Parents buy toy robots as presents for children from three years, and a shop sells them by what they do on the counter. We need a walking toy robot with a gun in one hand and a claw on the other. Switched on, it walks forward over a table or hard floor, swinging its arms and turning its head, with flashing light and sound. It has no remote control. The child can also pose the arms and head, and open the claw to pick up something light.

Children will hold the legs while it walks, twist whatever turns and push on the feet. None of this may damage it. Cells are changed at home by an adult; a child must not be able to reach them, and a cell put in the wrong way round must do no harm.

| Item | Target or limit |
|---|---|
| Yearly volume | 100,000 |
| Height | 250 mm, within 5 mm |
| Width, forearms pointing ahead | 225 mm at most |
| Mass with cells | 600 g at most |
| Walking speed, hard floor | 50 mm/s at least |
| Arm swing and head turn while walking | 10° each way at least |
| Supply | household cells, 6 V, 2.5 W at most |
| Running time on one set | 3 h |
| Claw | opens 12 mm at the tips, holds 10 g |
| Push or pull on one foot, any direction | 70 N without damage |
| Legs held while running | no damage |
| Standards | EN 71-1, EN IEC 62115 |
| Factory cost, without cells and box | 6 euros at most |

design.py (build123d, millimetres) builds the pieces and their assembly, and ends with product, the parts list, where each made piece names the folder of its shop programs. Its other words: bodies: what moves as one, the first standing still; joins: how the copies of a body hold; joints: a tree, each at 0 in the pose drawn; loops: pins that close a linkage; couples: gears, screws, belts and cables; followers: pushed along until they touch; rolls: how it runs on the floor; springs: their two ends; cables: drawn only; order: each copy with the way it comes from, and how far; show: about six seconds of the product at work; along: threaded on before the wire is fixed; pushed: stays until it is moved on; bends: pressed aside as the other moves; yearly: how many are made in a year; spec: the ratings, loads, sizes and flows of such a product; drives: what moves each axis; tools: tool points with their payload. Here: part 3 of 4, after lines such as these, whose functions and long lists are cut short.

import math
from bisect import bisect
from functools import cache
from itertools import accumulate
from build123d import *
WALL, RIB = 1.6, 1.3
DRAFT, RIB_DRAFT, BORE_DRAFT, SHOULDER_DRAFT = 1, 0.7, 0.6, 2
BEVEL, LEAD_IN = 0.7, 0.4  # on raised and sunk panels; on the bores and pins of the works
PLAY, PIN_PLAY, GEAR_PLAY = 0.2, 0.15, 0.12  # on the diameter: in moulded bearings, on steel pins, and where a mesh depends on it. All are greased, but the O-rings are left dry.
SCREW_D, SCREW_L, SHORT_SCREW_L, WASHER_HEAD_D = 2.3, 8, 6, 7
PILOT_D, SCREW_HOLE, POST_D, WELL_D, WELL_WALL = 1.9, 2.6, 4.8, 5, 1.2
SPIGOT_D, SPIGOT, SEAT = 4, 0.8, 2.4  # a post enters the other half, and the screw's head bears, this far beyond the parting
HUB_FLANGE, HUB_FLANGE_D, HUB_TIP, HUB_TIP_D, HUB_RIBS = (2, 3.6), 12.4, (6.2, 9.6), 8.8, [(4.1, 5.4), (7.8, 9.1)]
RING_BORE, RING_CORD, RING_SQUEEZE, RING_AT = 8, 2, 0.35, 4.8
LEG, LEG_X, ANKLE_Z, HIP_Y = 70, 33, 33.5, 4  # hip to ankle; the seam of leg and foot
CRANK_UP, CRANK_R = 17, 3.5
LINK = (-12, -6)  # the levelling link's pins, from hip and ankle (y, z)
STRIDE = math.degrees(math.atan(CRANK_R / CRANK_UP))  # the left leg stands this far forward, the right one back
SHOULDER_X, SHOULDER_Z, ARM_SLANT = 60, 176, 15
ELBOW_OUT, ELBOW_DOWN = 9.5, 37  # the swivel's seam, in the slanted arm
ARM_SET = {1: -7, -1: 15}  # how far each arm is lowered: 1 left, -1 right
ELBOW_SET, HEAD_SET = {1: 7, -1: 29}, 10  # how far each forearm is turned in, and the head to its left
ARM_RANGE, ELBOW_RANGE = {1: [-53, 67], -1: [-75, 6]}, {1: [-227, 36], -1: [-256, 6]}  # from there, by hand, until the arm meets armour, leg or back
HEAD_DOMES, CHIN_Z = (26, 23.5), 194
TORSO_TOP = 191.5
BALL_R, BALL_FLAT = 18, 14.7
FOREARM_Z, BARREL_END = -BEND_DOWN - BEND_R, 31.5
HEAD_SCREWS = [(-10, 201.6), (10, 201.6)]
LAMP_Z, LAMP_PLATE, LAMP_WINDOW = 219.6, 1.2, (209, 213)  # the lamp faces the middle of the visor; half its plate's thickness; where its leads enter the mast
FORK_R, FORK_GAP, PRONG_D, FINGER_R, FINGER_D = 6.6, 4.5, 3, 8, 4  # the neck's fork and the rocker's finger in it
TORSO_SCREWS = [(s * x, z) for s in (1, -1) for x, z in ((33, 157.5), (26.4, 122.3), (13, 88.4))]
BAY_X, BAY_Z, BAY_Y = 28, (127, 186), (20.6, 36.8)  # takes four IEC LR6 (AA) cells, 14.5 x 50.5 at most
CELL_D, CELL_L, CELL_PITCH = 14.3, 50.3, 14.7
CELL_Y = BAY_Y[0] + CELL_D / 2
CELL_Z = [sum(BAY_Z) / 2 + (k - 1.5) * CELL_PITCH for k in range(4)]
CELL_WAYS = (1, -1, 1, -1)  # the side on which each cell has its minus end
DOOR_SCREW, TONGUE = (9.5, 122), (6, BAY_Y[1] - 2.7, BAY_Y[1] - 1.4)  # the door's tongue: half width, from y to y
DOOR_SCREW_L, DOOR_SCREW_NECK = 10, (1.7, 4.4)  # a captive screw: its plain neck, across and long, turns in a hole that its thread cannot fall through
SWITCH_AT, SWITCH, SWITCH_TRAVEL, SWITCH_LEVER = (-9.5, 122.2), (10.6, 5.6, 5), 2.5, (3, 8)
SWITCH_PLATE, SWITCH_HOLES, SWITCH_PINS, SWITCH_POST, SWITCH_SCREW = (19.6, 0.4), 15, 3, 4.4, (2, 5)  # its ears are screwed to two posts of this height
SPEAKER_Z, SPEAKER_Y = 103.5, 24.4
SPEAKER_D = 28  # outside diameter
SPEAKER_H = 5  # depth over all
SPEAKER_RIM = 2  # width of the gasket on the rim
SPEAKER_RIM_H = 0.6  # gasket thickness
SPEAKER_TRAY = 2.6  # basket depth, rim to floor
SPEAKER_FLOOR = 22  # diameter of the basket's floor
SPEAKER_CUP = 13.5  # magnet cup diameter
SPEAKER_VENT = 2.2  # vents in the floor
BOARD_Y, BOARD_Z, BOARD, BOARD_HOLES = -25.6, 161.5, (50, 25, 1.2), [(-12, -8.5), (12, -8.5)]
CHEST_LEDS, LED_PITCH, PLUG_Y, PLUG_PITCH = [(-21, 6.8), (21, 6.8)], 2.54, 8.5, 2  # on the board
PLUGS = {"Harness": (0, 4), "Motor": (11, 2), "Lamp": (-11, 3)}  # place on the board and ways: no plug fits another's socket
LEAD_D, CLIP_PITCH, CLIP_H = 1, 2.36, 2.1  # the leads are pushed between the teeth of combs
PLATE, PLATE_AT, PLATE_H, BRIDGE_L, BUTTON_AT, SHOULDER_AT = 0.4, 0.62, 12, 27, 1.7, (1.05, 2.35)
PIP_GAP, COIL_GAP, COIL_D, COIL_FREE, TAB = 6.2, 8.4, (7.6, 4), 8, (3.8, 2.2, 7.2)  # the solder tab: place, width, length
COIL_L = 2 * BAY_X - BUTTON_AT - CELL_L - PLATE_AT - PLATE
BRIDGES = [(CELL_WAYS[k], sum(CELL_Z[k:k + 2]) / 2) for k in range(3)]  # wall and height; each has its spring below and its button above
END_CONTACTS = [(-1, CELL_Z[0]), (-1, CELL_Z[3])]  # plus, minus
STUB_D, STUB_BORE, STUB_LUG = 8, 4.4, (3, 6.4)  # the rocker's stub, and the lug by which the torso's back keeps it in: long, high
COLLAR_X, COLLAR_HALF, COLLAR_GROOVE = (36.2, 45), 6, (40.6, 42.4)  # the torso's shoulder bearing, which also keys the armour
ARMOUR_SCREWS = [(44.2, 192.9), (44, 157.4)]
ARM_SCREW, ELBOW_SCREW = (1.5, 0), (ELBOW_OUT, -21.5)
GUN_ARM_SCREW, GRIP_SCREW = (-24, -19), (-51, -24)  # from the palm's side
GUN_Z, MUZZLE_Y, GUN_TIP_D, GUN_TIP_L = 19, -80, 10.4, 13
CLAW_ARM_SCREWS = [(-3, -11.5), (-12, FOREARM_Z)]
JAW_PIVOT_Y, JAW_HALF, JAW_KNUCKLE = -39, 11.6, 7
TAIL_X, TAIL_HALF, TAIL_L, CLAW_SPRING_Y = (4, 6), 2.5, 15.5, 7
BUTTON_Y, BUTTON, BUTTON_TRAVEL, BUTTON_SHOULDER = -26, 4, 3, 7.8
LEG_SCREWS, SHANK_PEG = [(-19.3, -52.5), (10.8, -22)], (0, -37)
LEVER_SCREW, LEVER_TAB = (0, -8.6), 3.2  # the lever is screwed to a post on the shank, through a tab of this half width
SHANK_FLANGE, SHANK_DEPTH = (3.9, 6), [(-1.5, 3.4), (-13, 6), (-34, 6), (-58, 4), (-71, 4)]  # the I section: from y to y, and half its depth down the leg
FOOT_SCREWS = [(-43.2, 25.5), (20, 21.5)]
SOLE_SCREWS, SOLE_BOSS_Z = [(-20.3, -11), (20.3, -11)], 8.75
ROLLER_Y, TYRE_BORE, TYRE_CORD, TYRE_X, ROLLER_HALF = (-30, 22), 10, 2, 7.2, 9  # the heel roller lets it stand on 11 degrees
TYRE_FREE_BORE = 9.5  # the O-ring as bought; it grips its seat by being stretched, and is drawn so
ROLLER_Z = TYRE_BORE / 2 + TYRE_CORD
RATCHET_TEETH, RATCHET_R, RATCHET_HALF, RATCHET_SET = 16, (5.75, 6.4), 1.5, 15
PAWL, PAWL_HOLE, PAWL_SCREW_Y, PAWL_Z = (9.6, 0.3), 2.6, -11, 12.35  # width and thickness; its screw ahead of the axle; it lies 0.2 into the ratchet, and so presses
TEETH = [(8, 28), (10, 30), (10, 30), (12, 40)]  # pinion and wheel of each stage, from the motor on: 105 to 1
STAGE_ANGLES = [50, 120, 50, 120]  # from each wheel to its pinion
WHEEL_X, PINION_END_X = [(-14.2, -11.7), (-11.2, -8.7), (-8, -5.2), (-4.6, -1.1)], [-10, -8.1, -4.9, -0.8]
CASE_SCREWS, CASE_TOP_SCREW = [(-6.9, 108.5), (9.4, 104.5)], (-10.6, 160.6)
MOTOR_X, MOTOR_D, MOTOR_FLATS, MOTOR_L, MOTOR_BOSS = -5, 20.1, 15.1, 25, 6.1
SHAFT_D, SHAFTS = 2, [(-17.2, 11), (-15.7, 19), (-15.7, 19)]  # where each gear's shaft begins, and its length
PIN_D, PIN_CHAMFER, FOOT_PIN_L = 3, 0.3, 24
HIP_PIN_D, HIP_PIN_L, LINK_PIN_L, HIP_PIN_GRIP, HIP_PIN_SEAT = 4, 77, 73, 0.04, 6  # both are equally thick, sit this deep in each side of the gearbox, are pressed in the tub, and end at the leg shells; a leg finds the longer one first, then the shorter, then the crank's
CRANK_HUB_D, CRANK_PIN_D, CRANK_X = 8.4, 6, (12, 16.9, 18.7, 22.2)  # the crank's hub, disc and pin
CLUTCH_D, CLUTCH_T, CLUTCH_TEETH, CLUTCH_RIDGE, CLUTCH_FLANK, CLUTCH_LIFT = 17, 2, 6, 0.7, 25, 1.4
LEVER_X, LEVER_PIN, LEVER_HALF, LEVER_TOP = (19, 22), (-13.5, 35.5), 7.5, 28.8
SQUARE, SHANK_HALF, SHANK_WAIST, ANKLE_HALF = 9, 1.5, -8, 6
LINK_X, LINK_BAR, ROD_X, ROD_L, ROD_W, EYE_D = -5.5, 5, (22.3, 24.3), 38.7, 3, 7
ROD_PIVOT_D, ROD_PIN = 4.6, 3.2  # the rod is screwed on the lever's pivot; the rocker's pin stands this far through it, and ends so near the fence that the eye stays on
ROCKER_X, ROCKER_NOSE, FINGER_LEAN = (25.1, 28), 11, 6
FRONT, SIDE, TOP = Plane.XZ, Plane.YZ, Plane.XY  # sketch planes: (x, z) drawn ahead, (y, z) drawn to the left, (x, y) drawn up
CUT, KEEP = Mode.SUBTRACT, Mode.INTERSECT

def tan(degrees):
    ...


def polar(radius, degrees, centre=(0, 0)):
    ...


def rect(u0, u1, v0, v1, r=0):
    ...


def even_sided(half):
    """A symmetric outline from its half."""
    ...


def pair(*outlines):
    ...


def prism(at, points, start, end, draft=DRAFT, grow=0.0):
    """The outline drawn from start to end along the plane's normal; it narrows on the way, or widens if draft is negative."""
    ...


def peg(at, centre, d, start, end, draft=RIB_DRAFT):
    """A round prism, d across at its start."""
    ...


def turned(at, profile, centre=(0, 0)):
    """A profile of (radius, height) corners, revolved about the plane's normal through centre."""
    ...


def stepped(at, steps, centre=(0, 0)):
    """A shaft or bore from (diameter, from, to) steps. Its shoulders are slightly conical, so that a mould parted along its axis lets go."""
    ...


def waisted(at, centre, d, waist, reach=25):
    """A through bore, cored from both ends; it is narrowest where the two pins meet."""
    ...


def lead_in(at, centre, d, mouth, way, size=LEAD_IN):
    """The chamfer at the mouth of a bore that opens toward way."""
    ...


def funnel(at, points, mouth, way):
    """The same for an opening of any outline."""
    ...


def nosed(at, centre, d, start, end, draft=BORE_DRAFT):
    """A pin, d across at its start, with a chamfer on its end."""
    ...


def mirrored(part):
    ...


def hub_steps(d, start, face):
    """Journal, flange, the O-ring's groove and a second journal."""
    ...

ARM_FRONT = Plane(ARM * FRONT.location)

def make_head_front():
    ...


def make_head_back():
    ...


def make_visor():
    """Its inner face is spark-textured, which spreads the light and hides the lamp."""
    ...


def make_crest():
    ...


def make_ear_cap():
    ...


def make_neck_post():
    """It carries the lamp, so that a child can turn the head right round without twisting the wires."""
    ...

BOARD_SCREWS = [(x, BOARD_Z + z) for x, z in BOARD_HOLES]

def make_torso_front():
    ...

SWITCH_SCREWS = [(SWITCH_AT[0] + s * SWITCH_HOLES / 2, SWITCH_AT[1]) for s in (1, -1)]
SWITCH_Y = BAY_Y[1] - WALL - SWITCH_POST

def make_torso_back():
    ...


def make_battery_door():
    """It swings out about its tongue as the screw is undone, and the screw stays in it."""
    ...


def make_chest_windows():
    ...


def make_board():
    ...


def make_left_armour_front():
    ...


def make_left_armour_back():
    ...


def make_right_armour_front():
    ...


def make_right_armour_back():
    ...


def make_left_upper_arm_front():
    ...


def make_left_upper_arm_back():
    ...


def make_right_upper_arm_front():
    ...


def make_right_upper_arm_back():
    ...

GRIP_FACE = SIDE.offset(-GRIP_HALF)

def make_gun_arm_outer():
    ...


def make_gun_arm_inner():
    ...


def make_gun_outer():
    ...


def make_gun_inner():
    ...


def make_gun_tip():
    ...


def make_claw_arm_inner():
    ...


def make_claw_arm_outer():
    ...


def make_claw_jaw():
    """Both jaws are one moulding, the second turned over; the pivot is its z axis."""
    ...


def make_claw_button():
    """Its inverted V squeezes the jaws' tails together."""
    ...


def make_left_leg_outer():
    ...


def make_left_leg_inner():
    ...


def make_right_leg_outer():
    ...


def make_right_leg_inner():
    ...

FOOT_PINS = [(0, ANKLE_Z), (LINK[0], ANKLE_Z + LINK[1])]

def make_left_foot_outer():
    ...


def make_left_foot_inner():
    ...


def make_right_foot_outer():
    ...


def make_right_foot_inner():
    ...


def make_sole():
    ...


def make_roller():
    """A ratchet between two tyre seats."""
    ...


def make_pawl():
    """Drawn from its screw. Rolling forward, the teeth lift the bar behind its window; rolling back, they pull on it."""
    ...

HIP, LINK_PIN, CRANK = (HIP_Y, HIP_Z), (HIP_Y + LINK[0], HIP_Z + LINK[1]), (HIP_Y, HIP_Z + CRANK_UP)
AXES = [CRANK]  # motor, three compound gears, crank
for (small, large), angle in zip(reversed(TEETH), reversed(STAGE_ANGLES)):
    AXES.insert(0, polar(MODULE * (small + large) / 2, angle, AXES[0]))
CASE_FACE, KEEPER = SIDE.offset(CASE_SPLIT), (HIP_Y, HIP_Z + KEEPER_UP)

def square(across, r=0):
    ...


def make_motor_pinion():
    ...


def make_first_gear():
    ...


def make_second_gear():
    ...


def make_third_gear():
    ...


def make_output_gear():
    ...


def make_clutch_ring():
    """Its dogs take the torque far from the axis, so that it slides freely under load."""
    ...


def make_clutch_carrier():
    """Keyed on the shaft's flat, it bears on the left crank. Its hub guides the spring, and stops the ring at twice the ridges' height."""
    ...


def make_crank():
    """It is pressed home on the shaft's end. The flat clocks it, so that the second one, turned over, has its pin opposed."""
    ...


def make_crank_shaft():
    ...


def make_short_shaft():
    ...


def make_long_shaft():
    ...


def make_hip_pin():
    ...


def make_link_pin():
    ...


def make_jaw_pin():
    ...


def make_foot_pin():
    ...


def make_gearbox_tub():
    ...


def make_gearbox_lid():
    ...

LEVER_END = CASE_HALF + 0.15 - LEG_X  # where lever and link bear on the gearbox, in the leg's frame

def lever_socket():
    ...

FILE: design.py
@cache
def make_left_leg_lever():
    """In the leg's frame: its slot takes the crank pin, its pivot lifts the arm's rod, and its socket drives the shank. With 70 N on the foot, slot, pin and square stay under 60 MPa."""
    (x0, x1), (y, z), slot, half, top = (x - LEG_X for x in LEVER_X), LEVER_PIN, (CRANK_PIN_D + PLAY) / 2, LEVER_HALF, LEVER_TOP
    outline = [(-half, -half, half - 0.2), (half, -half, half - 0.2), (half, top - 1.6, 3), (0, top, 20), (-half - 0.9, top - 1.6, 1.5), (y + 2, z + 4.6, 3), (y - 5.4, z + 2.4, 3.4), (-half, 18, 6)]
    track, pivot = rect(-slot, slot, CRANK_UP - CRANK_R - slot - 0.3, CRANK_UP + CRANK_R + slot + 0.3, slot - 0.05), ROD_X[1] + 0.2 - LEG_X
    with BuildPart() as lever:
        add([prism(SIDE, outline, x0, x1), prism(SIDE, rect(-LEVER_TAB, LEVER_TAB, LEVER_SCREW[1] - LEVER_TAB, 0, LEVER_TAB - 0.2), x0, x1)])
        add([peg(SIDE, (0, 0), 2 * half - 0.4, x0 + 0.5, LEVER_END, DRAFT), nosed(SIDE, LEVER_PIN, ROD_PIVOT_D, x1 - 0.5, pivot)])
        add([peg(SIDE, LEVER_SCREW, SCREW_HOLE, x0 - 1, 0, 0), peg(SIDE, LEVER_SCREW, WELL_D, x0, LEVER_END - 1, -DRAFT), waisted(SIDE, LEVER_PIN, PILOT_D - 0.1, x0)], mode=CUT)
        add([prism(SIDE, track, x0 - 1, x1 + 1, 0), funnel(SIDE, track, x0, -1), lever_socket(), funnel(SIDE, square(SQUARE + 0.04, 1.5), x1, 1)], mode=CUT)
    return lever.part


def make_right_leg_lever():
    return mirrored(make_left_leg_lever())


def make_leg_shank():
    """An I section with a long square hub, which passes a sideways pull on the foot straight into the steel hip pin."""
    (inner, outer), seat, nose, bore = SHANK_FLANGE, LEVER_X[1] - LEG_X, LEVER_END + 0.1, HIP_PIN_D + PIN_PLAY
    taper = lambda x: (x - seat) * tan(BORE_DRAFT)
    depth = prism(FRONT, even_sided([(x, z) for z, x in SHANK_DEPTH]), -10, 10, 0)
    with BuildPart() as shank:
        add([prism(SIDE, rect(-4.4, 4.4, -LEG + 1, -1), -SHANK_HALF, SHANK_HALF), peg(SIDE, (0, 0), 12.2, -SHANK_HALF, SHANK_HALF, DRAFT), peg(SIDE, (0, -LEG), 9.4, -SHANK_HALF, SHANK_HALF, DRAFT)])
        add([prism(SIDE, o, -SHANK_HALF, s * 7, BORE_DRAFT) & depth for s in (1, -1) for o in pair(rect(inner, outer, -LEG - 0.5, -2))])
        add([*(peg(SIDE, (0, -LEG), 7, 0, s * ANKLE_HALF, DRAFT) for s in (1, -1)), peg(SIDE, (0, 0), 7.4, 0, SHANK_HALF + 1.9, DRAFT)])
        add([prism(SIDE, square(SQUARE, 1.5), -1, nose + LEAD_IN, BORE_DRAFT, taper(-1)), prism(SIDE, square(SQUARE, 1.5), nose + LEAD_IN, nose, 45, taper(nose + LEAD_IN))])
        add([peg(SIDE, LEVER_SCREW, POST_D + 0.2, -1, seat, BORE_DRAFT), prism(SIDE, rect(-1.2, 1.2, LEVER_SCREW[1], -3), -1, seat, BORE_DRAFT)])  # the lever stops on this post
        add([waisted(SIDE, (0, 0), bore, SHANK_WAIST), lead_in(SIDE, (0, 0), bore + 0.15, nose, -1, 0.6), waisted(SIDE, LEVER_SCREW, PILOT_D - 0.15, -SHANK_HALF)], mode=CUT)
        add([peg(SIDE, (0, -LEG), PIN_D + PIN_PLAY, -10, 10, 0), *(lead_in(SIDE, (0, -LEG), PIN_D + PIN_PLAY, s * ANKLE_HALF, s) for s in (1, -1)), peg(SIDE, SHANK_PEG, POST_D + 0.25, -3, 3, 0)], mode=CUT)
    return shank.part


def make_levelling_link():
    """Drawn from its upper pin. With 70 N up under the toe it is pressed with 367 N, and it bows at about 820."""
    with BuildPart() as link:
        add(prism(SIDE, rect(-LINK_BAR / 2, LINK_BAR / 2, -LEG, 0), LINK_X, LINK_X + LINK_BAR))
        add([peg(SIDE, (0, z), EYE_D, LINK_X, end) for z, end in ((0, LEVER_END), (0, 4), (-LEG, -ANKLE_HALF), (-LEG, ANKLE_HALF))])
        add([waisted(SIDE, (0, z), d + PIN_PLAY, LINK_X) for z, d in ((0, HIP_PIN_D), (-LEG, PIN_D))], mode=CUT)
        add([lead_in(SIDE, (0, 0), HIP_PIN_D + 0.35, LEVER_END, -1, 0.6), lead_in(SIDE, (0, -LEG), PIN_D + 0.35, ANKLE_HALF, 1)], mode=CUT)
    return link.part


def make_arm_rod():
    thick, eyes = ROD_X[1] - ROD_X[0], [((0, 0), ROD_PIVOT_D + PIN_PLAY), ((ROD_L, 0), PIN_D + PIN_PLAY)]
    with BuildPart() as rod:
        with BuildSketch():
            Rectangle(ROD_L, ROD_W, align=(Align.MIN, Align.CENTER))
            for centre, bore in eyes:
                with Locations(centre):
                    Circle(bore / 2 + WALL)
                    Circle(bore / 2, mode=CUT)
        extrude(amount=thick)
        add([lead_in(TOP, centre, bore, z, way) for centre, bore in eyes for z, way in ((0, -1), (thick, 1))], mode=CUT)
    return rod.part


def rocker_bore(past=0.0):
    return peg(SIDE, (0, 0), STUB_BORE, ROCKER_X[1], SHOULDER_X - BALL_FLAT + HUB_TIP[1] + 0.2 + past, -0.6)


FINGER = polar(FINGER_R, 90 - FINGER_LEAN)


def rocker(finger):
    """Drawn for the left side about the shoulder's axis. It drives the arm through a friction hub, so that a child can pose it.
    It is laid in the front's half bearing and slid inward, into the rod's eye and the neck's fork; the back then closes outside its lug."""
    (x0, x1), collar = ROCKER_X, COLLAR_X[0] - 0.2
    with BuildPart() as part:
        add(stepped(SIDE, hub_steps(STUB_D, x0, SHOULDER_X - BALL_FLAT)))
        add([prism(TOP, rect(collar - STUB_LUG[0], collar, 1, STUB_LUG[1]), 0, s * 2.8) for s in (1, -1)])
        add([prism(TOP, rect(x0 - 0.1, x1, -ROCKER_NOSE - 3, 1), 0, s * 2.8) for s in (1, -1)])
        add(nosed(SIDE, (-ROCKER_NOSE, 0), PIN_D, x0 + 1, ROD_X[0] - ROD_PIN, 0))
        if finger:
            y, z = FINGER
            add([prism(TOP, rect(x0 + 0.1, x1, y - 3, y + 3), 2, z + 2.8), nosed(SIDE, FINGER, FINGER_D + 0.4, x0 + 1, FORK_R - 2.4)])
        add(rocker_bore(), mode=CUT)
    return part.part


def make_left_rocker():
    return rocker(False)


def make_right_rocker():
    return mirrored(rocker(True))


# ---------------------------------------------------------------- Bought parts
LOW, HIGH = (Align.CENTER, Align.CENTER, Align.MIN), (Align.CENTER, Align.CENTER, Align.MAX)


def make_screw(length, d=SCREW_D, washer=0.0, neck=None):
    """A pan head screw for plastics. washer: its head has a flange so wide; neck: the diameter and length of a plain part under the head."""
    r, k = d / 2, d / SCREW_D
    shank = [(r, -neck[1] - 0.3), (neck[0] / 2, -neck[1]), (neck[0] / 2, 0)] if neck else [(r, 0)]
    head = [(washer / 2, 0), (washer / 2, 0.5), (2.1, 0.5), (2.1, 0.9), (1.4, 1.6), (0, 1.6)] if washer else [(2.2 * k, 0), (2.2 * k, 1.1 * k), (1.45 * k, 1.9 * k), (0, 1.9 * k)]
    with BuildPart() as screw:
        add(turned(TOP, [(0, -length), (0.25, -length), (r, 0.8 * d - length), *shank, *head]))
        with Locations((0, 0, head[-1][1])):
            Box(2.4 * k, 0.55, 2, mode=CUT)
            Box(0.55, 2.4 * k, 2, mode=CUT)
    return screw.part


def make_contact(long, buttons=(), springs=(), tab=False):
    """A nickel-plated steel plate for AA cells, its back at z = 0."""
    (foot, tip), top, (place, wide, reach) = (d / 2 for d in COIL_D), PLATE + COIL_L + 0.04, TAB
    with BuildPart() as contact:
        add(prism(TOP, rect(-long / 2, long / 2, -PLATE_H / 2, PLATE_H / 2, 0.6), 0, PLATE, 0))
        if tab:
            add(prism(TOP, rect(place - wide / 2, place + wide / 2, 0, PLATE_H / 2 + reach, 0.6), 0, PLATE, 0))
        for x in buttons:
            add(peg(TOP, (x, 0), 5, PLATE, BUTTON_AT - PLATE_AT, 40))
        for x in springs:
            add(turned(TOP, [(foot - 0.6, PLATE), (foot, PLATE), (tip, top), (tip - 0.6, top)], (x, 0)))
    return contact.part


def make_motor():
    with BuildPart() as motor:
        for less, top, length in ((0, 0, MOTOR_L - 5), (1, 5 - MOTOR_L, 5)):  # can and end cap
            with BuildSketch(TOP.offset(top)):
                Circle((MOTOR_D - less) / 2)
                Rectangle(MOTOR_D + 1, MOTOR_FLATS - less, mode=KEEP)
            extrude(amount=-length)
        fillet(motor.faces().sort_by(Axis.Z)[-1].edges(), 0.9)
        Cylinder(MOTOR_BOSS / 2, 1.6, align=LOW)
        Cylinder(SHAFT_D / 2 + 0.02, 5.2, mode=CUT)
        with Locations((0, 0, -MOTOR_L)):
            Cylinder(MOTOR_BOSS / 2, 1.5, align=HIGH)
            with GridLocations(MOTOR_D * 0.66, 0, 2, 1):
                Box(0.4, 2, 3, align=HIGH)  # terminals
    return motor.part


def make_motor_shaft():
    with BuildPart() as shaft:
        with Locations((0, 0, -2.5)):
            Cylinder(SHAFT_D / 2, 11.5, align=LOW)
        chamfer(shaft.edges().group_by(Axis.Z)[-1], 0.2)
    return shaft.part


def make_cell():
    r = CELL_D / 2
    with BuildPart() as cell:
        add(turned(TOP, [(0, 0), (r - 0.4, 0), (r, 0.5), (r, 48.6), (r - 0.4, 49.1), (2.55, 49.1), (2.55, CELL_L), (0, CELL_L)]))
    return cell.part


def make_led():
    with BuildPart() as led:
        add(turned(TOP, [(0, 0), (1.9, 0), (1.9, 1), (1.5, 1), (1.5, 5.16, 1.45), (0, 5.16)]))
        with GridLocations(LED_PITCH, 0, 2, 1):
            Box(0.5, 0.5, 4, align=HIGH)
    return led.part


def make_speaker_basket():
    a, b, g = SPEAKER_D / 2 - SPEAKER_RIM - 0.8, SPEAKER_FLOOR / 2, -SPEAKER_RIM_H
    with BuildPart() as basket:
        with BuildSketch(Plane.XZ):  # 0.5 mm sheet, pressed to a tray with a flat rim
            with BuildLine():
                Polyline((0, -SPEAKER_TRAY), (b, -SPEAKER_TRAY), (a, g), (SPEAKER_D / 2, g), (SPEAKER_D / 2, g - 0.5), (a + 0.5, g - 0.5), (b + 0.4, -SPEAKER_TRAY - 0.5), (0, -SPEAKER_TRAY - 0.5), close=True)
            make_face()
        revolve(axis=Axis.Z)
        with PolarLocations((SPEAKER_CUP + SPEAKER_FLOOR) / 4, 6):
            Cylinder(SPEAKER_VENT / 2, 100, mode=Mode.SUBTRACT)
        with Locations((0, 0, -SPEAKER_H)):
            Cylinder(SPEAKER_CUP / 2, SPEAKER_H - SPEAKER_TRAY, align=(Align.CENTER, Align.CENTER, Align.MIN))  # the magnet in its cup
        fillet(basket.edges().group_by(Axis.Z)[0], 0.5)
    return basket.part


def make_speaker_cone():
    a, g, c = SPEAKER_D / 2 - SPEAKER_RIM, -SPEAKER_RIM_H, SPEAKER_CUP * 0.36
    roll, low = 0.07 * SPEAKER_D, -SPEAKER_TRAY + 0.6
    with BuildPart() as cone:
        with BuildSketch(Plane.XZ):  # rim, roll, cone and dome: one curve drawn twice, 0.25 mm apart
            with BuildLine():
                for up in (0, 0.25):
                    Line((a - 0.02, g + up), (a - 0.8, g + up))
                    ThreePointArc((a - 0.8, g + up), (a - 0.8 - roll / 2, g + up + 0.1 * roll), (a - 0.8 - roll, g + up))
                    Line((a - 0.8 - roll, g + up), (c, low + up))
                    ThreePointArc((c, low + up), (c / 2, low + up + 0.19 * c), (0, low + up + 0.25 * c))
                Line((a - 0.02, g), (a - 0.02, g + 0.25))
                Line((0, low + 0.25 * c), (0, low + 0.25 * c + 0.25))
            make_face()
        revolve(axis=Axis.Z)
    return cone.part


def make_speaker_gasket():
    with BuildPart() as gasket:
        Cylinder(SPEAKER_D / 2, SPEAKER_RIM_H, align=(Align.CENTER, Align.CENTER, Align.MAX))
        Cylinder(SPEAKER_D / 2 - SPEAKER_RIM, SPEAKER_RIM_H, align=(Align.CENTER, Align.CENTER, Align.MAX), mode=Mode.SUBTRACT)
    return gasket.part


def make_speaker_terminals():
    wide = (SPEAKER_FLOOR - SPEAKER_CUP) / 2 - 0.6
    with BuildPart() as terminals:
        with Locations((0, -(SPEAKER_FLOOR + SPEAKER_CUP) / 4, -SPEAKER_TRAY - 0.5)):
            Box(SPEAKER_CUP * 0.38, wide, 0.6, align=(Align.CENTER, Align.CENTER, Align.MAX))
        with Locations((-SPEAKER_CUP * 0.1, -(SPEAKER_FLOOR + SPEAKER_CUP) / 4, -SPEAKER_TRAY - 1.1), (SPEAKER_CUP * 0.1, -(SPEAKER_FLOOR + SPEAKER_CUP) / 4, -SPEAKER_TRAY - 1.1)):
            Cylinder(min(wide, SPEAKER_CUP * 0.2) * 0.4, 0.2, align=(Align.CENTER, Align.CENTER, Align.MAX))  # solder
    return terminals.part


def make_switch_body():
    """Drawn from the face of its plate."""
    (long, wide, high), (ears, plate), lever = SWITCH, SWITCH_PLATE, SWITCH_LEVER[0]
    with BuildPart() as switch:
        with BuildSketch():
            RectangleRounded(ears, wide, 1)
            with GridLocations(SWITCH_HOLES, 0, 2, 1):
                Circle(SWITCH_SCREW[0] / 2 + 0.1, mode=CUT)
        extrude(amount=-plate)
        Box(long, wide, high + plate, align=HIGH)
        Box(lever + SWITCH_TRAVEL + 0.2, lever + 0.2, 2, mode=CUT)
        with Locations((0, 0, -high - plate)), GridLocations(SWITCH_PINS, 0, 3, 1):
            Box(0.5, 1.4, 3, align=HIGH)
    return switch.part


def make_switch_lever():
    across, long = SWITCH_LEVER
    with BuildPart() as lever:
        with Locations((-SWITCH_TRAVEL / 2, 0, -0.95)):
            Box(across, across, long + 0.95, align=LOW)
    return lever.part


def make_socket(ways):
    """JST PH, ways at 2 mm."""
    long = ways * PLUG_PITCH
    with BuildPart() as socket:
        Box(long + 1.9, 4.5, 6, align=LOW)
        with Locations((0, 0, 1.2)):
            Box(long + 0.1, 3.5, 6, align=LOW, mode=CUT)
        with Locations((0, 2, 1.2)):
            Box(long - 2, 2, 6, align=LOW, mode=CUT)  # keyway
    return socket.part


def make_plug(ways):
    long = ways * PLUG_PITCH
    with BuildPart() as plug:
        with Locations((0, 0, 1.2)):
            Box(long, 3.4, 4.8, align=LOW)
            with Locations((0, 1.9, 0)):
                Box(long - 2.2, 0.6, 4.8, align=LOW)
        with Locations((0, 0, 6)):
            Box(long + 1.8, 4.5, 2, align=LOW)
    return plug.part


def make_o_ring(bore, cord):
    with BuildPart() as ring:
        Torus((bore + cord) / 2, cord / 2)
    return ring.part


CLUTCH_SPRING = (8.2, 0.8, CRANK_X[0] - WHEEL_X[3][1] - 2 * CLUTCH_T)  # outside, wire, fitted length
CLAW_SPRING = (3.8, 0.35, 2 * TAIL_X[0])


def spring(outer, wire, length):
    with BuildPart() as coil:
        Cylinder(outer / 2, length, align=LOW)
        Cylinder(outer / 2 - wire, length, align=LOW, mode=CUT)
    return coil.part


def make_clutch_spring():
    return spring(*CLUTCH_SPRING)


def make_claw_spring():
    return spring(*CLAW_SPRING)


# ---------------------------------------------------------------- Places. s is 1 on the left, -1 on the right.
SIDES = {1: "left", -1: "right"}
X, Z = (1, 0, 0), (0, 0, 1)


def swung(point, degrees, about=(0, 0)):
    return polar(math.hypot(*point), math.degrees(math.atan2(point[1], point[0])) + degrees, about)


def heading(a, b):
    return math.degrees(math.atan2(b[1] - a[1], b[0] - a[0]))


def rocker_angle(hip_angle):
    """How far the rod tips the arm's rocker when the leg stands at this angle."""
    low, axis = swung(LEVER_PIN, hip_angle, HIP), (0, SHOULDER_Z)
    apart = math.dist(low, axis)
    return heading(axis, low) % 360 - math.degrees(math.acos((ROCKER_NOSE**2 + apart**2 - ROD_L**2) / (2 * ROCKER_NOSE * apart))) - 180


def facing(origin, z_dir, x_dir=None):
    return Plane(origin, x_dir=x_dir, z_dir=z_dir).location


def screw_places(at, centres, way, s=1, frame=Location(), seat=SEAT):
    flip = lambda v: (s * v.X, v.Y, v.Z)
    return [frame * facing(flip(at.from_local_coords((*c, way * seat))), flip(at.z_dir * way)) for c in centres]


def on_axis(centre, angle=0.0, x=0.0):
    return SIDE.location * Pos(*centre, x) * Rot(0, 0, angle)


LEG_AT = {s: Pos(s * LEG_X, *HIP) * Rot(-s * STRIDE, 0, 0) for s in SIDES}
FOOT_AT = {s: Pos(s * LEG_X, swung((0, -LEG), -s * STRIDE, HIP)[0], 0) for s in SIDES}
ROCKER_TIP = {s: rocker_angle(-s * STRIDE) for s in SIDES}
ROD_ENDS = {s: (swung(LEVER_PIN, -s * STRIDE, HIP), swung((-ROCKER_NOSE, 0), ROCKER_TIP[s], (0, SHOULDER_Z))) for s in SIDES}
ARM_AT = {s: Pos(s * SHOULDER_X, 0, SHOULDER_Z) * Rot(ARM_SET[s], 0, 0) for s in SIDES}
FOREARM_AT = {s: ARM_AT[s] * Rot(0, -s * ARM_SLANT, 0) * Pos(s * ELBOW_OUT, 0, -ELBOW_DOWN) * Rot(0, 0, -s * ELBOW_SET[s]) for s in SIDES}
JAW_AT = FOREARM_AT[-1] * Pos(0, JAW_PIVOT_Y, FOREARM_Z)
FINGER_AT = swung(FINGER, ROCKER_TIP[-1], (0, SHOULDER_Z))
NECK_TURN = math.degrees(math.asin(-FINGER_AT[0] / FORK_R))
NECK_AT, HEAD_AT = Rot(0, 0, NECK_TURN), Rot(0, 0, HEAD_SET)
LAMP_AT = NECK_AT * facing((0, LAMP_PLATE + 1, LAMP_Z), (0, -1, 0), X)
RINGS_AT = [*(FOREARM_AT[s] for s in SIDES), *(facing((s * (SHOULDER_X - BALL_FLAT), 0, SHOULDER_Z), (s, 0, 0)) for s in SIDES), Pos(0, 0, CHIN_Z)]  # elbows, shoulders, neck
BOARD_AT = facing((0, BOARD_Y, BOARD_Z), (0, 1, 0), (-1, 0, 0))
SWITCH_PLACE = facing((SWITCH_AT[0], SWITCH_Y, SWITCH_AT[1]), (0, 1, 0), X)
PLUG_AT = {name: BOARD_AT * Pos(x, PLUG_Y, BOARD[2]) for name, (x, _) in PLUGS.items()}
CONTACT_AT = {(s, z): facing((s * (BAY_X - PLATE_AT), CELL_Y, z), (-s, 0, 0), Z) for s, z in (*END_CONTACTS, *BRIDGES)}
SPEAKER_AT = facing((0, SPEAKER_Y, SPEAKER_Z), (0, 1, 0), X)

TURNED_ROUND = {1: Rot(0, 0, 0), -1: Rot(0, 0, 180)}
GEAR_ANGLES = [0.0]  # motor, three compound gears, crank: each tooth in its gap
for (small, large), angle in zip(reversed(TEETH), reversed(STAGE_ANGLES)):
    GEAR_ANGLES.insert(0, (angle + 180 + 180 / small - (GEAR_ANGLES[0] - angle) * large / small) % 360)

SCREWS = {
    "torso": screw_places(FRONT, TORSO_SCREWS, -1),
    "gearbox": screw_places(CASE_FACE, [*CASE_SCREWS, CASE_TOP_SCREW], 1),
    "armour": [p for s in SIDES for p in screw_places(FRONT, ARMOUR_SCREWS, -1, s)],
    "head": screw_places(FRONT, HEAD_SCREWS, -1, 1, HEAD_AT),
    "left forearm": screw_places(SIDE, [GUN_ARM_SCREW], -1, 1, FOREARM_AT[1]) + screw_places(GRIP_FACE, [GRIP_SCREW], -1, 1, FOREARM_AT[1]),
    "right forearm": screw_places(SIDE, CLAW_ARM_SCREWS, 1, 1, FOREARM_AT[-1]),
}
for s, side in SIDES.items():
    SCREWS[f"{side} arm"] = screw_places(FRONT, [ARM_SCREW], -1, s, ARM_AT[s]) + screw_places(ARM_FRONT, [ELBOW_SCREW], -1, s, ARM_AT[s])
    SCREWS[f"{side} leg"] = screw_places(SIDE, LEG_SCREWS, 1, s, LEG_AT[s])
    SCREWS[f"{side} lever"] = screw_places(SIDE.offset(LEVER_X[0] - LEG_X), [LEVER_SCREW], -1, s, LEG_AT[s], 0)
    SCREWS[f"{side} foot"] = screw_places(SIDE, FOOT_SCREWS, -1, s, FOOT_AT[s])
    SCREWS[f"{side} sole"] = screw_places(TOP.offset(SOLE_BOSS_Z), SOLE_SCREWS, -1, 1, FOOT_AT[s], 2)
SHORT_SCREWS = [*(FOOT_AT[s] * Pos(0, y + PAWL_SCREW_Y, PAWL_Z + PAWL[1]) for s in SIDES for y in ROLLER_Y),
                *screw_places(FRONT.offset(-BOARD_Y), BOARD_SCREWS, -1, seat=BOARD[2])]
WASHER_SCREWS = [*(p for s in SIDES for p in screw_places(SIDE, [KEEPER], 1, s, seat=LEVER_X[1] + 0.25)), *(p for s in SIDES for p in screw_places(SIDE, [ROD_ENDS[s][0]], 1, s, seat=ROD_X[1] + 0.2))]

if __name__ == "__main__":
    screw, short_screw, led, cell = make_screw(SCREW_L), make_screw(SHORT_SCREW_L), make_led(), make_cell()
    tyre, friction_ring = make_o_ring(TYRE_BORE, TYRE_CORD), make_o_ring(RING_BORE, RING_CORD)
    ear, jaw, shank, link, rod, crank = make_ear_cap(), make_claw_jaw(), make_leg_shank(), make_levelling_link(), make_arm_rod(), make_crank()
    sole, roller, pawl = make_sole(), make_roller(), make_pawl()
    foot_pin, long_shaft, washer_screw, switch_screw = make_foot_pin(), make_long_shaft(), make_screw(SHORT_SCREW_L, washer=WASHER_HEAD_D), make_screw(*SWITCH_SCREW[::-1])
    bridge_contact = make_contact(BRIDGE_L, [CELL_PITCH / 2], [-CELL_PITCH / 2])
    assembly = Compound(children=[
        make_torso_front(),  # Torso front-1
        make_torso_back(),  # Torso back-1
        make_chest_windows(),  # Chest windows-1
        make_battery_door(),  # Battery door-1
        facing((DOOR_SCREW[0], BAY_Y[1] + WALL, DOOR_SCREW[1]), (0, 1, 0)) * make_screw(DOOR_SCREW_L, neck=DOOR_SCREW_NECK),  # Door screw-1
        make_left_armour_front(),  # Left armour front-1
        make_left_armour_back(),  # Left armour back-1
        make_right_armour_front(),  # Right armour front-1
        make_right_armour_back(),  # Right armour back-1
        HEAD_AT * make_head_front(),  # Head front-1
        HEAD_AT * make_head_back(),  # Head back-1
        HEAD_AT * make_visor(),  # Visor-1
        HEAD_AT * make_crest(),  # Crest-1
        *[HEAD_AT * TURNED_ROUND[s] * ear for s in SIDES],  # Ear cap
        NECK_AT * make_neck_post(),  # Neck post-1
        ARM_AT[1] * make_left_upper_arm_front(),  # Left upper arm front-1
        ARM_AT[1] * make_left_upper_arm_back(),  # Left upper arm back-1
        ARM_AT[-1] * make_right_upper_arm_front(),  # Right upper arm front-1
        ARM_AT[-1] * make_right_upper_arm_back(),  # Right upper arm back-1
        *[place * Pos(0, 0, RING_AT) * friction_ring for place in RINGS_AT],  # Friction ring
        FOREARM_AT[1] * make_gun_arm_outer(),  # Gun arm outer-1
        FOREARM_AT[1] * make_gun_arm_inner(),  # Gun arm inner-1
        FOREARM_AT[1] * make_gun_outer(),  # Gun outer-1
        FOREARM_AT[1] * make_gun_inner(),  # Gun inner-1
        FOREARM_AT[1] * facing((0, MUZZLE_Y + 2.7, GUN_Z), (0, -1, 0)) * make_gun_tip(),  # Gun tip-1
        FOREARM_AT[-1] * make_claw_arm_inner(),  # Claw arm inner-1
        FOREARM_AT[-1] * make_claw_arm_outer(),  # Claw arm outer-1
        *[JAW_AT * Rot(0, turn, 0) * jaw for turn in (0, 180)],  # Claw jaw
        JAW_AT * make_jaw_pin(),  # Jaw pin-1
        FOREARM_AT[-1] * Pos(0, BUTTON_Y, FOREARM_Z) * make_claw_button(),  # Claw button-1
        JAW_AT * facing((-TAIL_X[0], CLAW_SPRING_Y, 0), X) * make_claw_spring(),  # Claw spring-1
        LEG_AT[1] * make_left_leg_outer(),  # Left leg outer-1
        LEG_AT[1] * make_left_leg_inner(),  # Left leg inner-1
        LEG_AT[-1] * make_right_leg_outer(),  # Right leg outer-1
        LEG_AT[-1] * make_right_leg_inner(),  # Right leg inner-1
        FOOT_AT[1] * make_left_foot_outer(),  # Left foot outer-1
        FOOT_AT[1] * make_left_foot_inner(),  # Left foot inner-1
        FOOT_AT[-1] * make_right_foot_outer(),  # Right foot outer-1
        FOOT_AT[-1] * make_right_foot_inner(),  # Right foot inner-1
        *[FOOT_AT[s] * sole for s in SIDES],  # Sole
        *[FOOT_AT[s] * on_axis((y, ROLLER_Z), 90 - RATCHET_SET) * roller for s in SIDES for y in ROLLER_Y],  # Roller
        *[FOOT_AT[s] * on_axis((y, ROLLER_Z), 0, x) * tyre for s in SIDES for y in ROLLER_Y for x in (-TYRE_X, TYRE_X)],  # Tyre
        *[FOOT_AT[s] * Pos(0, y + PAWL_SCREW_Y, PAWL_Z) * pawl for s in SIDES for y in ROLLER_Y],  # Pawl
        *[FOOT_AT[s] * on_axis(c) * foot_pin for s in SIDES for c in (*FOOT_PINS, *((y, ROLLER_Z) for y in ROLLER_Y))],  # Foot pin
        make_gearbox_tub(),  # Gearbox tub-1
        make_gearbox_lid(),  # Gearbox lid-1
        facing((MOTOR_X, *AXES[0]), (-1, 0, 0), (0, 1, 0)) * make_motor(),  # Motor-1
        facing((MOTOR_X, *AXES[0]), (-1, 0, 0), (0, 1, 0)) * make_motor_shaft(),  # Motor shaft-1
        on_axis(AXES[0], GEAR_ANGLES[0]) * make_motor_pinion(),  # Motor pinion-1
        on_axis(AXES[1], GEAR_ANGLES[1]) * make_first_gear(),  # First gear-1
        on_axis(AXES[2], GEAR_ANGLES[2]) * make_second_gear(),  # Second gear-1
        on_axis(AXES[3], GEAR_ANGLES[3]) * make_third_gear(),  # Third gear-1
        on_axis(CRANK) * make_output_gear(),  # Output gear-1
        on_axis(CRANK) * make_clutch_ring(),  # Clutch ring-1
        on_axis(CRANK, 0, WHEEL_X[3][1] + CLUTCH_T) * make_clutch_spring(),  # Clutch spring-1
        on_axis(CRANK) * make_clutch_carrier(),  # Clutch carrier-1
        on_axis(CRANK) * make_crank_shaft(),  # Crank shaft-1
        *[on_axis(CRANK) * Rot(0, turn, 0) * crank for turn in (0, 180)],  # Crank
        on_axis(AXES[1], 0, SHAFTS[0][0] + SHAFTS[0][1] / 2) * make_short_shaft(),  # Short shaft-1
        *[on_axis(c, 0, SHAFTS[1][0] + SHAFTS[1][1] / 2) * long_shaft for c in AXES[2:4]],  # Long shaft
        on_axis(HIP) * make_hip_pin(),  # Hip pin-1
        on_axis(LINK_PIN) * make_link_pin(),  # Link pin-1
        LEG_AT[1] * make_left_leg_lever(),  # Left leg lever-1
        LEG_AT[-1] * make_right_leg_lever(),  # Right leg lever-1
        *[LEG_AT[s] * TURNED_ROUND[s] * shank for s in SIDES],  # Leg shank
        *[Pos(0, *LINK) * LEG_AT[s] * TURNED_ROUND[s] * link for s in SIDES],  # Levelling link
        *[on_axis(ROD_ENDS[s][0], heading(*ROD_ENDS[s]), min(s * x for x in ROD_X)) * rod for s in SIDES],  # Arm rod
        Pos(0, 0, SHOULDER_Z) * Rot(ROCKER_TIP[1], 0, 0) * make_left_rocker(),  # Left rocker-1
        Pos(0, 0, SHOULDER_Z) * Rot(ROCKER_TIP[-1], 0, 0) * make_right_rocker(),  # Right rocker-1
        CONTACT_AT[END_CONTACTS[0]] * make_contact(PLATE_H, buttons=[0], tab=True),  # Plus contact-1
        CONTACT_AT[END_CONTACTS[1]] * make_contact(PLATE_H, springs=[0], tab=True),  # Minus contact-1
        *[CONTACT_AT[c] * bridge_contact for c in BRIDGES],  # Bridge contact
        *[facing((s * (CELL_L + BUTTON_AT - BAY_X), CELL_Y, z), (-s, 0, 0)) * cell for z, s in zip(CELL_Z, CELL_WAYS)],  # Cell
        BOARD_AT * make_board(),  # Board-1
        PLUG_AT["Harness"] * make_socket(PLUGS["Harness"][1]),  # Harness socket-1
        PLUG_AT["Harness"] * make_plug(PLUGS["Harness"][1]),  # Harness plug-1
        PLUG_AT["Motor"] * make_socket(PLUGS["Motor"][1]),  # Motor socket-1
        PLUG_AT["Motor"] * make_plug(PLUGS["Motor"][1]),  # Motor plug-1
        PLUG_AT["Lamp"] * make_socket(PLUGS["Lamp"][1]),  # Lamp socket-1
        PLUG_AT["Lamp"] * make_plug(PLUGS["Lamp"][1]),  # Lamp plug-1
        *[place * led for place in (*(BOARD_AT * Pos(*c) * Rot(180, 0, 0) for c in CHEST_LEDS), LAMP_AT)],  # LED
        SPEAKER_AT * make_speaker_basket(),  # Speaker basket-1
        SPEAKER_AT * make_speaker_cone(),  # Speaker cone-1
        SPEAKER_AT * make_speaker_gasket(),  # Speaker gasket-1
        SPEAKER_AT * make_speaker_terminals(),  # Speaker terminals-1
        SWITCH_PLACE * make_switch_body(),  # Switch body-1
        SWITCH_PLACE * make_switch_lever(),  # Switch lever-1
        *[place * screw for places in SCREWS.values() for place in places],  # Screw
        *[place * short_screw for place in SHORT_SCREWS],  # Short screw
        *[place * washer_screw for place in WASHER_SCREWS],  # Washer screw
        *[place * switch_screw for place in screw_places(FRONT.offset(-SWITCH_Y), SWITCH_SCREWS, 1, seat=SWITCH_PLATE[1])],  # Switch screw
    ])


# ---------------------------------------------------------------- The product
def one(*names):
    return [f"{name}-1" for name in names]


def copies(name, *numbers):
    return [f"{name}-{n}" for n in numbers]


def screws(*groups):
    owners = [group for group, places in SCREWS.items() for _ in places]
    return [f"Screw-{n + 1}" for n, group in enumerate(owners) if group in groups]


def made(material, finish, *names, **more):
    return {name: {"folder": name.lower().replace(" ", "_"), "material": material, "finish": finish, **more} for name in names}


def point(frame, *local):
    return [round(v, 3) for v in (frame * Pos(*local)).position]


def way(frame, *local):
    return [round(v, 5) for v in (frame * Pos(*local)).position - frame.position]


def hinge(name, on, at, axis=X, moves=None, **more):
    return {"name": name, "type": "hinge", "on": on, "moves": moves or name, "at": list(at), "axis": list(axis), **more}


def put(names, towards=None, travel=40, **more):
    return {"put": [names] if isinstance(names, str) else names, **({"from": list(towards), "travel": travel} if towards else {}), **more}


def wire(colour, *stations):
    """A 28 AWG lead through points on the torso, or (body, point)."""
    stations = [s if isinstance(s[0], str) else ("torso", s) for s in stations]
    spots = [Vector(p) for _, p in stations]
    ways = [(spots[min(k + 1, len(spots) - 1)] - spots[max(k - 1, 0)]).normalized() for k in range(len(spots))]
    return {"d": LEAD_D, "finish": f"{colour} plastic", "through": [[b, list(p), [round(v, 3) for v in w]] for (b, p), w in zip(stations, ways)]}


def from_plug(name, number, *stations):
    across = ((PLUGS[name][1] + 1) / 2 - number) * PLUG_PITCH
    return point(PLUG_AT[name], across, 0, 8), point(PLUG_AT[name], across, 0, 11.5), *stations


BOTH = lambda *names: [f"{side} {name}" for side in ("Left", "Right") for name in names]
WHITE, BLACK, BLUE = "white plastic", "#111113 plastic", "#1747c8 plastic"
SWITCH_NAME, MOTOR_NAME = "slide switch SPDT SS-12F15 with screw ears, 19.6 x 5.6, 2.5 mm travel, lever 8, 1 A at 6 V", "small brushed DC motor 130, 6 V, 9000 rpm, knurled 2 mm shaft"
SPEAKER_NAME, SPEAKER_PARTS = "small loudspeaker 28 x 5, 32 ohm, 0.25 W", [f"Speaker {part}" for part in ("basket", "cone", "gasket", "terminals")]
CONTACT = {"material": "steel", "finish": "nickel"}
pieces = {
    **made("ABS", WHITE, "Torso front", "Torso back", "Battery door", "Head front", "Head back", "Gun arm outer", "Gun arm inner", "Claw arm inner", "Claw arm outer",
           *BOTH("armour front", "armour back", "upper arm front", "upper arm back", "leg outer", "leg inner", "foot outer", "foot inner")),
    **made("ABS", BLACK, "Crest", "Ear cap", "Gun outer", "Gun inner", "Claw jaw", "Sole"),
    **made("PC", BLUE, "Visor", "Chest windows", "Gun tip"),
    **made("ABS", "dark grey plastic", "Gearbox tub", "Gearbox lid"),
    **made("ABS", WHITE, "Neck post"),
    **made("acetal (POM)", "#efeadb plastic", "Motor pinion", "First gear", "Second gear", "Third gear", "Output gear", "Clutch ring", "Clutch carrier", "Crank", "Leg shank", "Arm rod",
           *BOTH("leg lever", "rocker")),
    **made("acetal (POM) with 25% glass", "#efeadb plastic", "Levelling link"),
    **made("acetal (POM)", WHITE, "Claw button"),
    **made("acetal (POM)", "red plastic", "Roller"),
    **made("PET", "grey plastic", "Pawl", flexible=True),
    **made("cold-heading steel C10C", "nickel", "Short shaft", "Long shaft", "Foot pin", "Jaw pin", "Crank shaft"),
    **made("stainless spring steel 301", "steel", "Hip pin", "Link pin"),
    **made("stainless steel 304", "steel", "Clutch spring", "Claw spring"),
    **made("FR4", "green", "Board"),
    "Motor": {"bought": MOTOR_NAME, "material": "steel", "finish": "zinc steel", "grams": 16.6},
    "Motor shaft": {"bought": MOTOR_NAME, "material": "steel", "finish": "steel", "grams": 0.3},
    "Switch body": {"bought": SWITCH_NAME, "material": "zinc steel", "finish": "zinc steel", "grams": 0.6},
    "Switch lever": {"bought": SWITCH_NAME, "material": "pom", "finish": "black plastic", "grams": 0.1},
    "Speaker basket": {"bought": SPEAKER_NAME, "material": "zinc steel", "finish": "zinc steel", "grams": 5.2},
    "Speaker cone": {"bought": SPEAKER_NAME, "material": "paper or polyester film", "finish": "black", "grams": 0.16, "flexible": True},
    "Speaker gasket": {"bought": SPEAKER_NAME, "material": "grey board", "finish": "grey", "grams": 0.08},
    "Speaker terminals": {"bought": SPEAKER_NAME, "material": "epoxy board with solder pads", "finish": "green", "grams": 0.03},
    **{f"{name} socket": {"bought": f"JST PH header B{ways}B-PH-K, {ways} ways, 2 A", "material": "PA6", "finish": WHITE, "grams": round(0.1 + 0.05 * ways, 2)} for name, (_, ways) in PLUGS.items()},
    **{f"{name} plug": {"bought": f"JST PH plug PHR-{ways}, {ways} ways, 2 A", "material": "PA6", "finish": WHITE, "grams": round(0.05 * ways, 2)} for name, (_, ways) in PLUGS.items()},
    "Plus contact": {"bought": "AA battery contact plate 12 x 12, plus button, solder tab", **CONTACT, "grams": 0.5},
    "Minus contact": {"bought": f"AA battery contact plate 12 x 12, conical spring of free length {COIL_FREE}, solder tab", **CONTACT, "grams": 0.7},
    "Bridge contact": {"bought": f"AA battery contact plate 27 x 12, plus button and conical spring of free length {COIL_FREE}", **CONTACT, "grams": 1.2},
    "LED": {"bought": "LED 3"},
    "Cell": {"bought": "CELL AA", "grams": 23},
    "Tyre": {"bought": f"ORING {TYRE_FREE_BORE}x{TYRE_CORD}"},
    "Friction ring": {"bought": f"ORING {RING_BORE}x{RING_CORD}"},
    "Screw": {"bought": f"TAPPING {SCREW_D}x{SCREW_L}"},
    "Short screw": {"bought": f"TAPPING {SCREW_D}x{SHORT_SCREW_L}"},
    "Switch screw": {"bought": f"TAPPING {SWITCH_SCREW[0]}x{SWITCH_SCREW[1]}"},
    "Washer screw": {"bought": f"washer head tapping screw PWA {SCREW_D} x {SHORT_SCREW_L}, head {WASHER_HEAD_D}, cross recess", "material": "steel", "finish": "zinc steel", "grams": 0.35,
                     "threads": [{"male": True, "d": SCREW_D, "pitch": -1, "from": [0, 0, 0], "to": [0, 0, -SHORT_SCREW_L]}]},
    "Door screw": {"bought": f"captive tapping screw {SCREW_D} x {DOOR_SCREW_L} with plain neck, pan head, cross recess", "material": "steel", "finish": "zinc steel", "grams": 0.35,
                   "threads": [{"male": True, "d": SCREW_D, "pitch": -1, "from": [0, 0, -DOOR_SCREW_NECK[1]], "to": [0, 0, -DOOR_SCREW_L]}]},
}

CONTACTS = [*one("Plus contact", "Minus contact"), *copies("Bridge contact", 1, 2, 3)]
bodies = {
    "left foot": [],
    "torso": [*one("Torso front", "Torso back", "Chest windows", "Battery door", "Door screw", *BOTH("armour front", "armour back"), "Gearbox tub", "Gearbox lid", "Motor",
                   "Short shaft", "Hip pin", "Link pin", "Board", *(f"{name} {part}" for name in PLUGS for part in ("socket", "plug")), "Switch body", *SPEAKER_PARTS), *CONTACTS,
              *(c for name in ("Long shaft", "LED", "Washer screw", "Switch screw") for c in copies(name, 1, 2)), *copies("Cell", 1, 2, 3, 4),
              *copies("Short screw", 5, 6), *screws("torso", "gearbox", "armour")],
    "crank": [*one("Output gear", "Clutch spring", "Clutch carrier", "Crank shaft"), *copies("Crank", 1, 2)],
    "clutch": one("Clutch ring"),
    "third gear": one("Third gear"), "second gear": one("Second gear"), "first gear": one("First gear"), "rotor": one("Motor shaft", "Motor pinion"),
    "neck": ["Neck post-1", "LED-3", "Friction ring-5"],
    "head": [*one("Head front", "Head back", "Visor", "Crest"), *copies("Ear cap", 1, 2), *screws("head")],
    "left forearm": [*one("Gun arm outer", "Gun arm inner", "Gun outer", "Gun inner", "Gun tip", "Friction ring"), *screws("left forearm")],
    "right forearm": [*one("Claw arm inner", "Claw arm outer", "Claw spring", "Jaw pin"), "Friction ring-2", *screws("right forearm")],
    "inner jaw": ["Claw jaw-1"], "outer jaw": ["Claw jaw-2"], "claw button": one("Claw button"), "switch": one("Switch lever"),
}
joints = [
    hinge("crank", "torso", (0, *CRANK)),
    {"name": "clutch", "type": "slide", "on": "crank", "moves": "clutch", "at": [WHEEL_X[3][1] + CLUTCH_T, *CRANK], "axis": X, "range": [0, CLUTCH_LIFT]},  # lifts only when the legs are held
    *(hinge(name, "torso", (0, *AXES[k])) for k, name in enumerate(("rotor", "first gear", "second gear", "third gear"))),
    hinge("neck", "torso", (0, 0, TORSO_TOP), Z, range=[-2 * NECK_TURN - 1, 1]),
    hinge("head", "neck", (0, 0, CHIN_Z + RING_AT), Z, holds_by=["Friction ring-5", "Head front-1"]),
    {"name": "switch", "type": "slide", "on": "torso", "moves": "switch", "at": point(SWITCH_PLACE, 0, 0, 0), "axis": X, "range": [0, SWITCH_TRAVEL]},
]
joins = [
    ["Torso front-1", "Chest windows-1", "glue"], ["Torso back-1", "Speaker gasket-1", "glue"],
    *(["Torso back-1", c, "press"] for c in CONTACTS), *(["Gearbox tub-1", c, "press"] for c in one("Hip pin", "Link pin")),
    *(["Board-1", c, "solder"] for c in (*(f"{name} socket-1" for name in PLUGS), *copies("LED", 1, 2))), *([f"{name} plug-1", f"{name} socket-1", "press"] for name in PLUGS),
    *(["Head front-1", c, "glue"] for c in (*one("Visor", "Crest"), *copies("Ear cap", 1, 2))), ["LED-3", "Neck post-1", "glue"],
    ["Jaw pin-1", "Claw arm outer-1", "press"], ["Gun outer-1", "Gun inner-1", "glue"],
    ["Motor-1", "Gearbox lid-1", "press"],  # its flats key it, and a rib of the torso keeps it in
    ["Motor pinion-1", "Motor shaft-1", "press"], *([c, "Crank shaft-1", "press"] for c in copies("Crank", 1, 2)),  # on knurls; the cranks also on the flat
]
limb_steps, arm_steps, loops, wheels, bends = {}, [], [], [], []
for n, (s, side) in enumerate(SIDES.items(), 1):
    name, out = side.capitalize(), (s, 0, 0)
    inward, rollers, pins = (-s, 0, 0), (2 * n - 1, 2 * n), range(4 * n - 3, 4 * n + 1)
    arm_front, arm_back, ring, shoulder_ring = *one(f"{name} upper arm front", f"{name} upper arm back"), *copies("Friction ring", n, n + 2)
    hip, ankle = ("torso", f"{side} leg")[::-s], (f"{side} leg", f"{side} foot")[::-s]  # up the left leg, down the right
    bodies |= {
        f"{side} leg": [*one(f"{name} leg outer", f"{name} leg inner", f"{name} leg lever"), f"Leg shank-{n}", f"Washer screw-{n + 2}", *screws(f"{side} leg", f"{side} lever")],
        f"{side} foot": [*one(f"{name} foot outer", f"{name} foot inner"), f"Sole-{n}", *copies("Pawl", *rollers), *copies("Short screw", *rollers), *copies("Foot pin", *pins),
                         *screws(f"{side} foot", f"{side} sole")],
        f"{side} link": [f"Levelling link-{n}"], f"{side} rod": [f"Arm rod-{n}"],
        f"{side} rocker": [f"{name} rocker-1", shoulder_ring], f"{side} arm": [arm_front, arm_back, *screws(f"{side} arm")],
    }
    joints += [
        hinge(f"{side} ankle", ankle[0], point(FOOT_AT[s], 0, *FOOT_PINS[0]), moves=ankle[1]),
        hinge(f"{side} hip", hip[0], (s * LEG_X, *HIP), moves=hip[1]),
        hinge(f"{side} link", "torso", (s * (LEG_X + LINK_X), *LINK_PIN)),
        hinge(f"{side} rod", f"{side} leg", (s * sum(ROD_X) / 2, *ROD_ENDS[s][0])),
        hinge(f"{side} shoulder", "torso", (s * COLLAR_GROOVE[0], 0, SHOULDER_Z), moves=f"{side} rocker"),
        hinge(f"{side} arm", f"{side} rocker", (s * (SHOULDER_X - BALL_FLAT + RING_AT), 0, SHOULDER_Z), range=ARM_RANGE[s], holds_by=[shoulder_ring, arm_front]),
        hinge(f"{side} elbow", f"{side} arm", point(FOREARM_AT[s], 0, 0, RING_AT), way(FOREARM_AT[s], 0, 0, -s), f"{side} forearm", range=ELBOW_RANGE[s], holds_by=[ring, arm_front]),
    ]
    loops += [
        {"between": [f"{side} leg", "crank"], "type": "slot", "at": [s * sum(LEVER_X) / 2, CRANK[0] + s * CRANK_R, CRANK[1]], "axis": X, "along": way(LEG_AT[s], *Z)},
        {"between": [f"{side} link", f"{side} foot"], "at": point(FOOT_AT[s], 0, *FOOT_PINS[1]), "axis": X},
        {"between": [f"{side} rod", f"{side} rocker"], "at": [s * sum(ROD_X) / 2, *ROD_ENDS[s][1]], "axis": X},
    ]
    sole_steps = [put(f"Sole-{n}")]
    for k, y, end, axle in zip(rollers, ROLLER_Y, ("toe", "heel"), pins[2:]):
        wheel, tyres = f"{side} {end} roller", copies("Tyre", 2 * k - 1, 2 * k)
        bodies[wheel] = [f"Roller-{k}", *tyres]
        joints.append(hinge(wheel, f"{side} foot", point(FOOT_AT[s], 0, y, ROLLER_Z)))
        wheels.append([wheel, *tyres])
        bends.append([f"Pawl-{k}", f"Roller-{k}"])
        sole_steps += [{"group": wheel, "steps": [put(f"Roller-{k}"), put(tyres[0], (-1, 0, 0), 6), put(tyres[1], X, 6), put(f"Foot pin-{axle}", X, 25)]}, put(f"@{wheel}", Z, 25)]
    limb_steps[f"{side} leg"] = [
        put(f"Leg shank-{n}"), put(f"{name} leg inner-1", inward, 30), put(f"Levelling link-{n}", out, 30), put(f"{name} leg outer-1", out, 30), put(screws(f"{side} leg"), out, 30),
        put(f"{name} leg lever-1", inward, 20), put(screws(f"{side} lever"), inward, 25),
        put(copies("Foot pin", *pins[:2]), out, 30), put(f"{name} foot outer-1", out, 30), put(f"{name} foot inner-1", inward, 30), put(screws(f"{side} foot"), inward, 35),
        {"group": f"{side} sole", "steps": [*sole_steps, put(copies("Pawl", *rollers), Z, 15), put(copies("Short screw", *rollers), Z, 15)]},
        put(f"@{side} sole", (0, 0, -1), 30), put(screws(f"{side} sole"), (0, 0, -1), 20),
    ]
    across = way(FOREARM_AT[s], *inward)
    if s > 0:
        gun = [put("Gun outer-1"), put("Gun tip-1", across, 15), put("Gun inner-1", across, 15)]
        forearm = [put("Gun arm outer-1"), {"group": "gun", "steps": gun}, put("@gun", across, 20), put("Gun arm inner-1", across, 25)]
    else:
        up = way(JAW_AT, *Z)
        claw = [put("Claw jaw-2"), put("Claw spring-1", across, 10), put("Claw jaw-1", across, 25)]
        forearm = [put("Claw arm outer-1"), put("Claw button-1", across, 25), {"group": "claw", "steps": claw}, put("@claw", way(JAW_AT, 0, -1, 0), 25), put("Jaw pin-1", up, 25),
                   put("Claw arm inner-1", across, 30)]
    limb_steps[f"{side} arm"] = [
        {"group": f"{side} forearm", "steps": [*forearm, put(screws(f"{side} forearm"), across, 25), put(ring, way(FOREARM_AT[s], *Z), 8)]}, put(f"@{side} forearm"),
        put(arm_front, path=[way(ARM_AT[s], 0, -7, 0), way(FOREARM_AT[s], 0, 0, 50)]),
    ]
    limb_steps[f"{side} rocker"] = [put(f"{name} rocker-1"), put(shoulder_ring, out, 8)]
    behind = way(ARM_AT[s], 0, 1, 0)
    arm_steps += [put(f"@{side} arm", path=[way(ARM_AT[s], 0, -4.9, 0), [50 * s, 0, 0]]), put(arm_back, behind, 25), put(screws(f"{side} arm"), behind, 25)]

joints += [
    {"name": "claw button", "type": "slide", "on": "right forearm", "moves": "claw button", "at": point(FOREARM_AT[-1], 0, BUTTON_Y, FOREARM_Z + 10), "axis": way(JAW_AT, 0, 0, -1), "range": [0, BUTTON_TRAVEL],
     "holds_by": "hand"},
    hinge("inner jaw", "right forearm", point(JAW_AT, 0, 0, 0), way(JAW_AT, *Z), range=[0, 14]),
    hinge("outer jaw", "right forearm", point(JAW_AT, 0, 0, 0), way(JAW_AT, 0, 0, -1), range=[0, 14]),
]
LEFT, RIGHT, BACK, AHEAD = X, (-1, 0, 0), (0, 1, 0), (0, -1, 0)
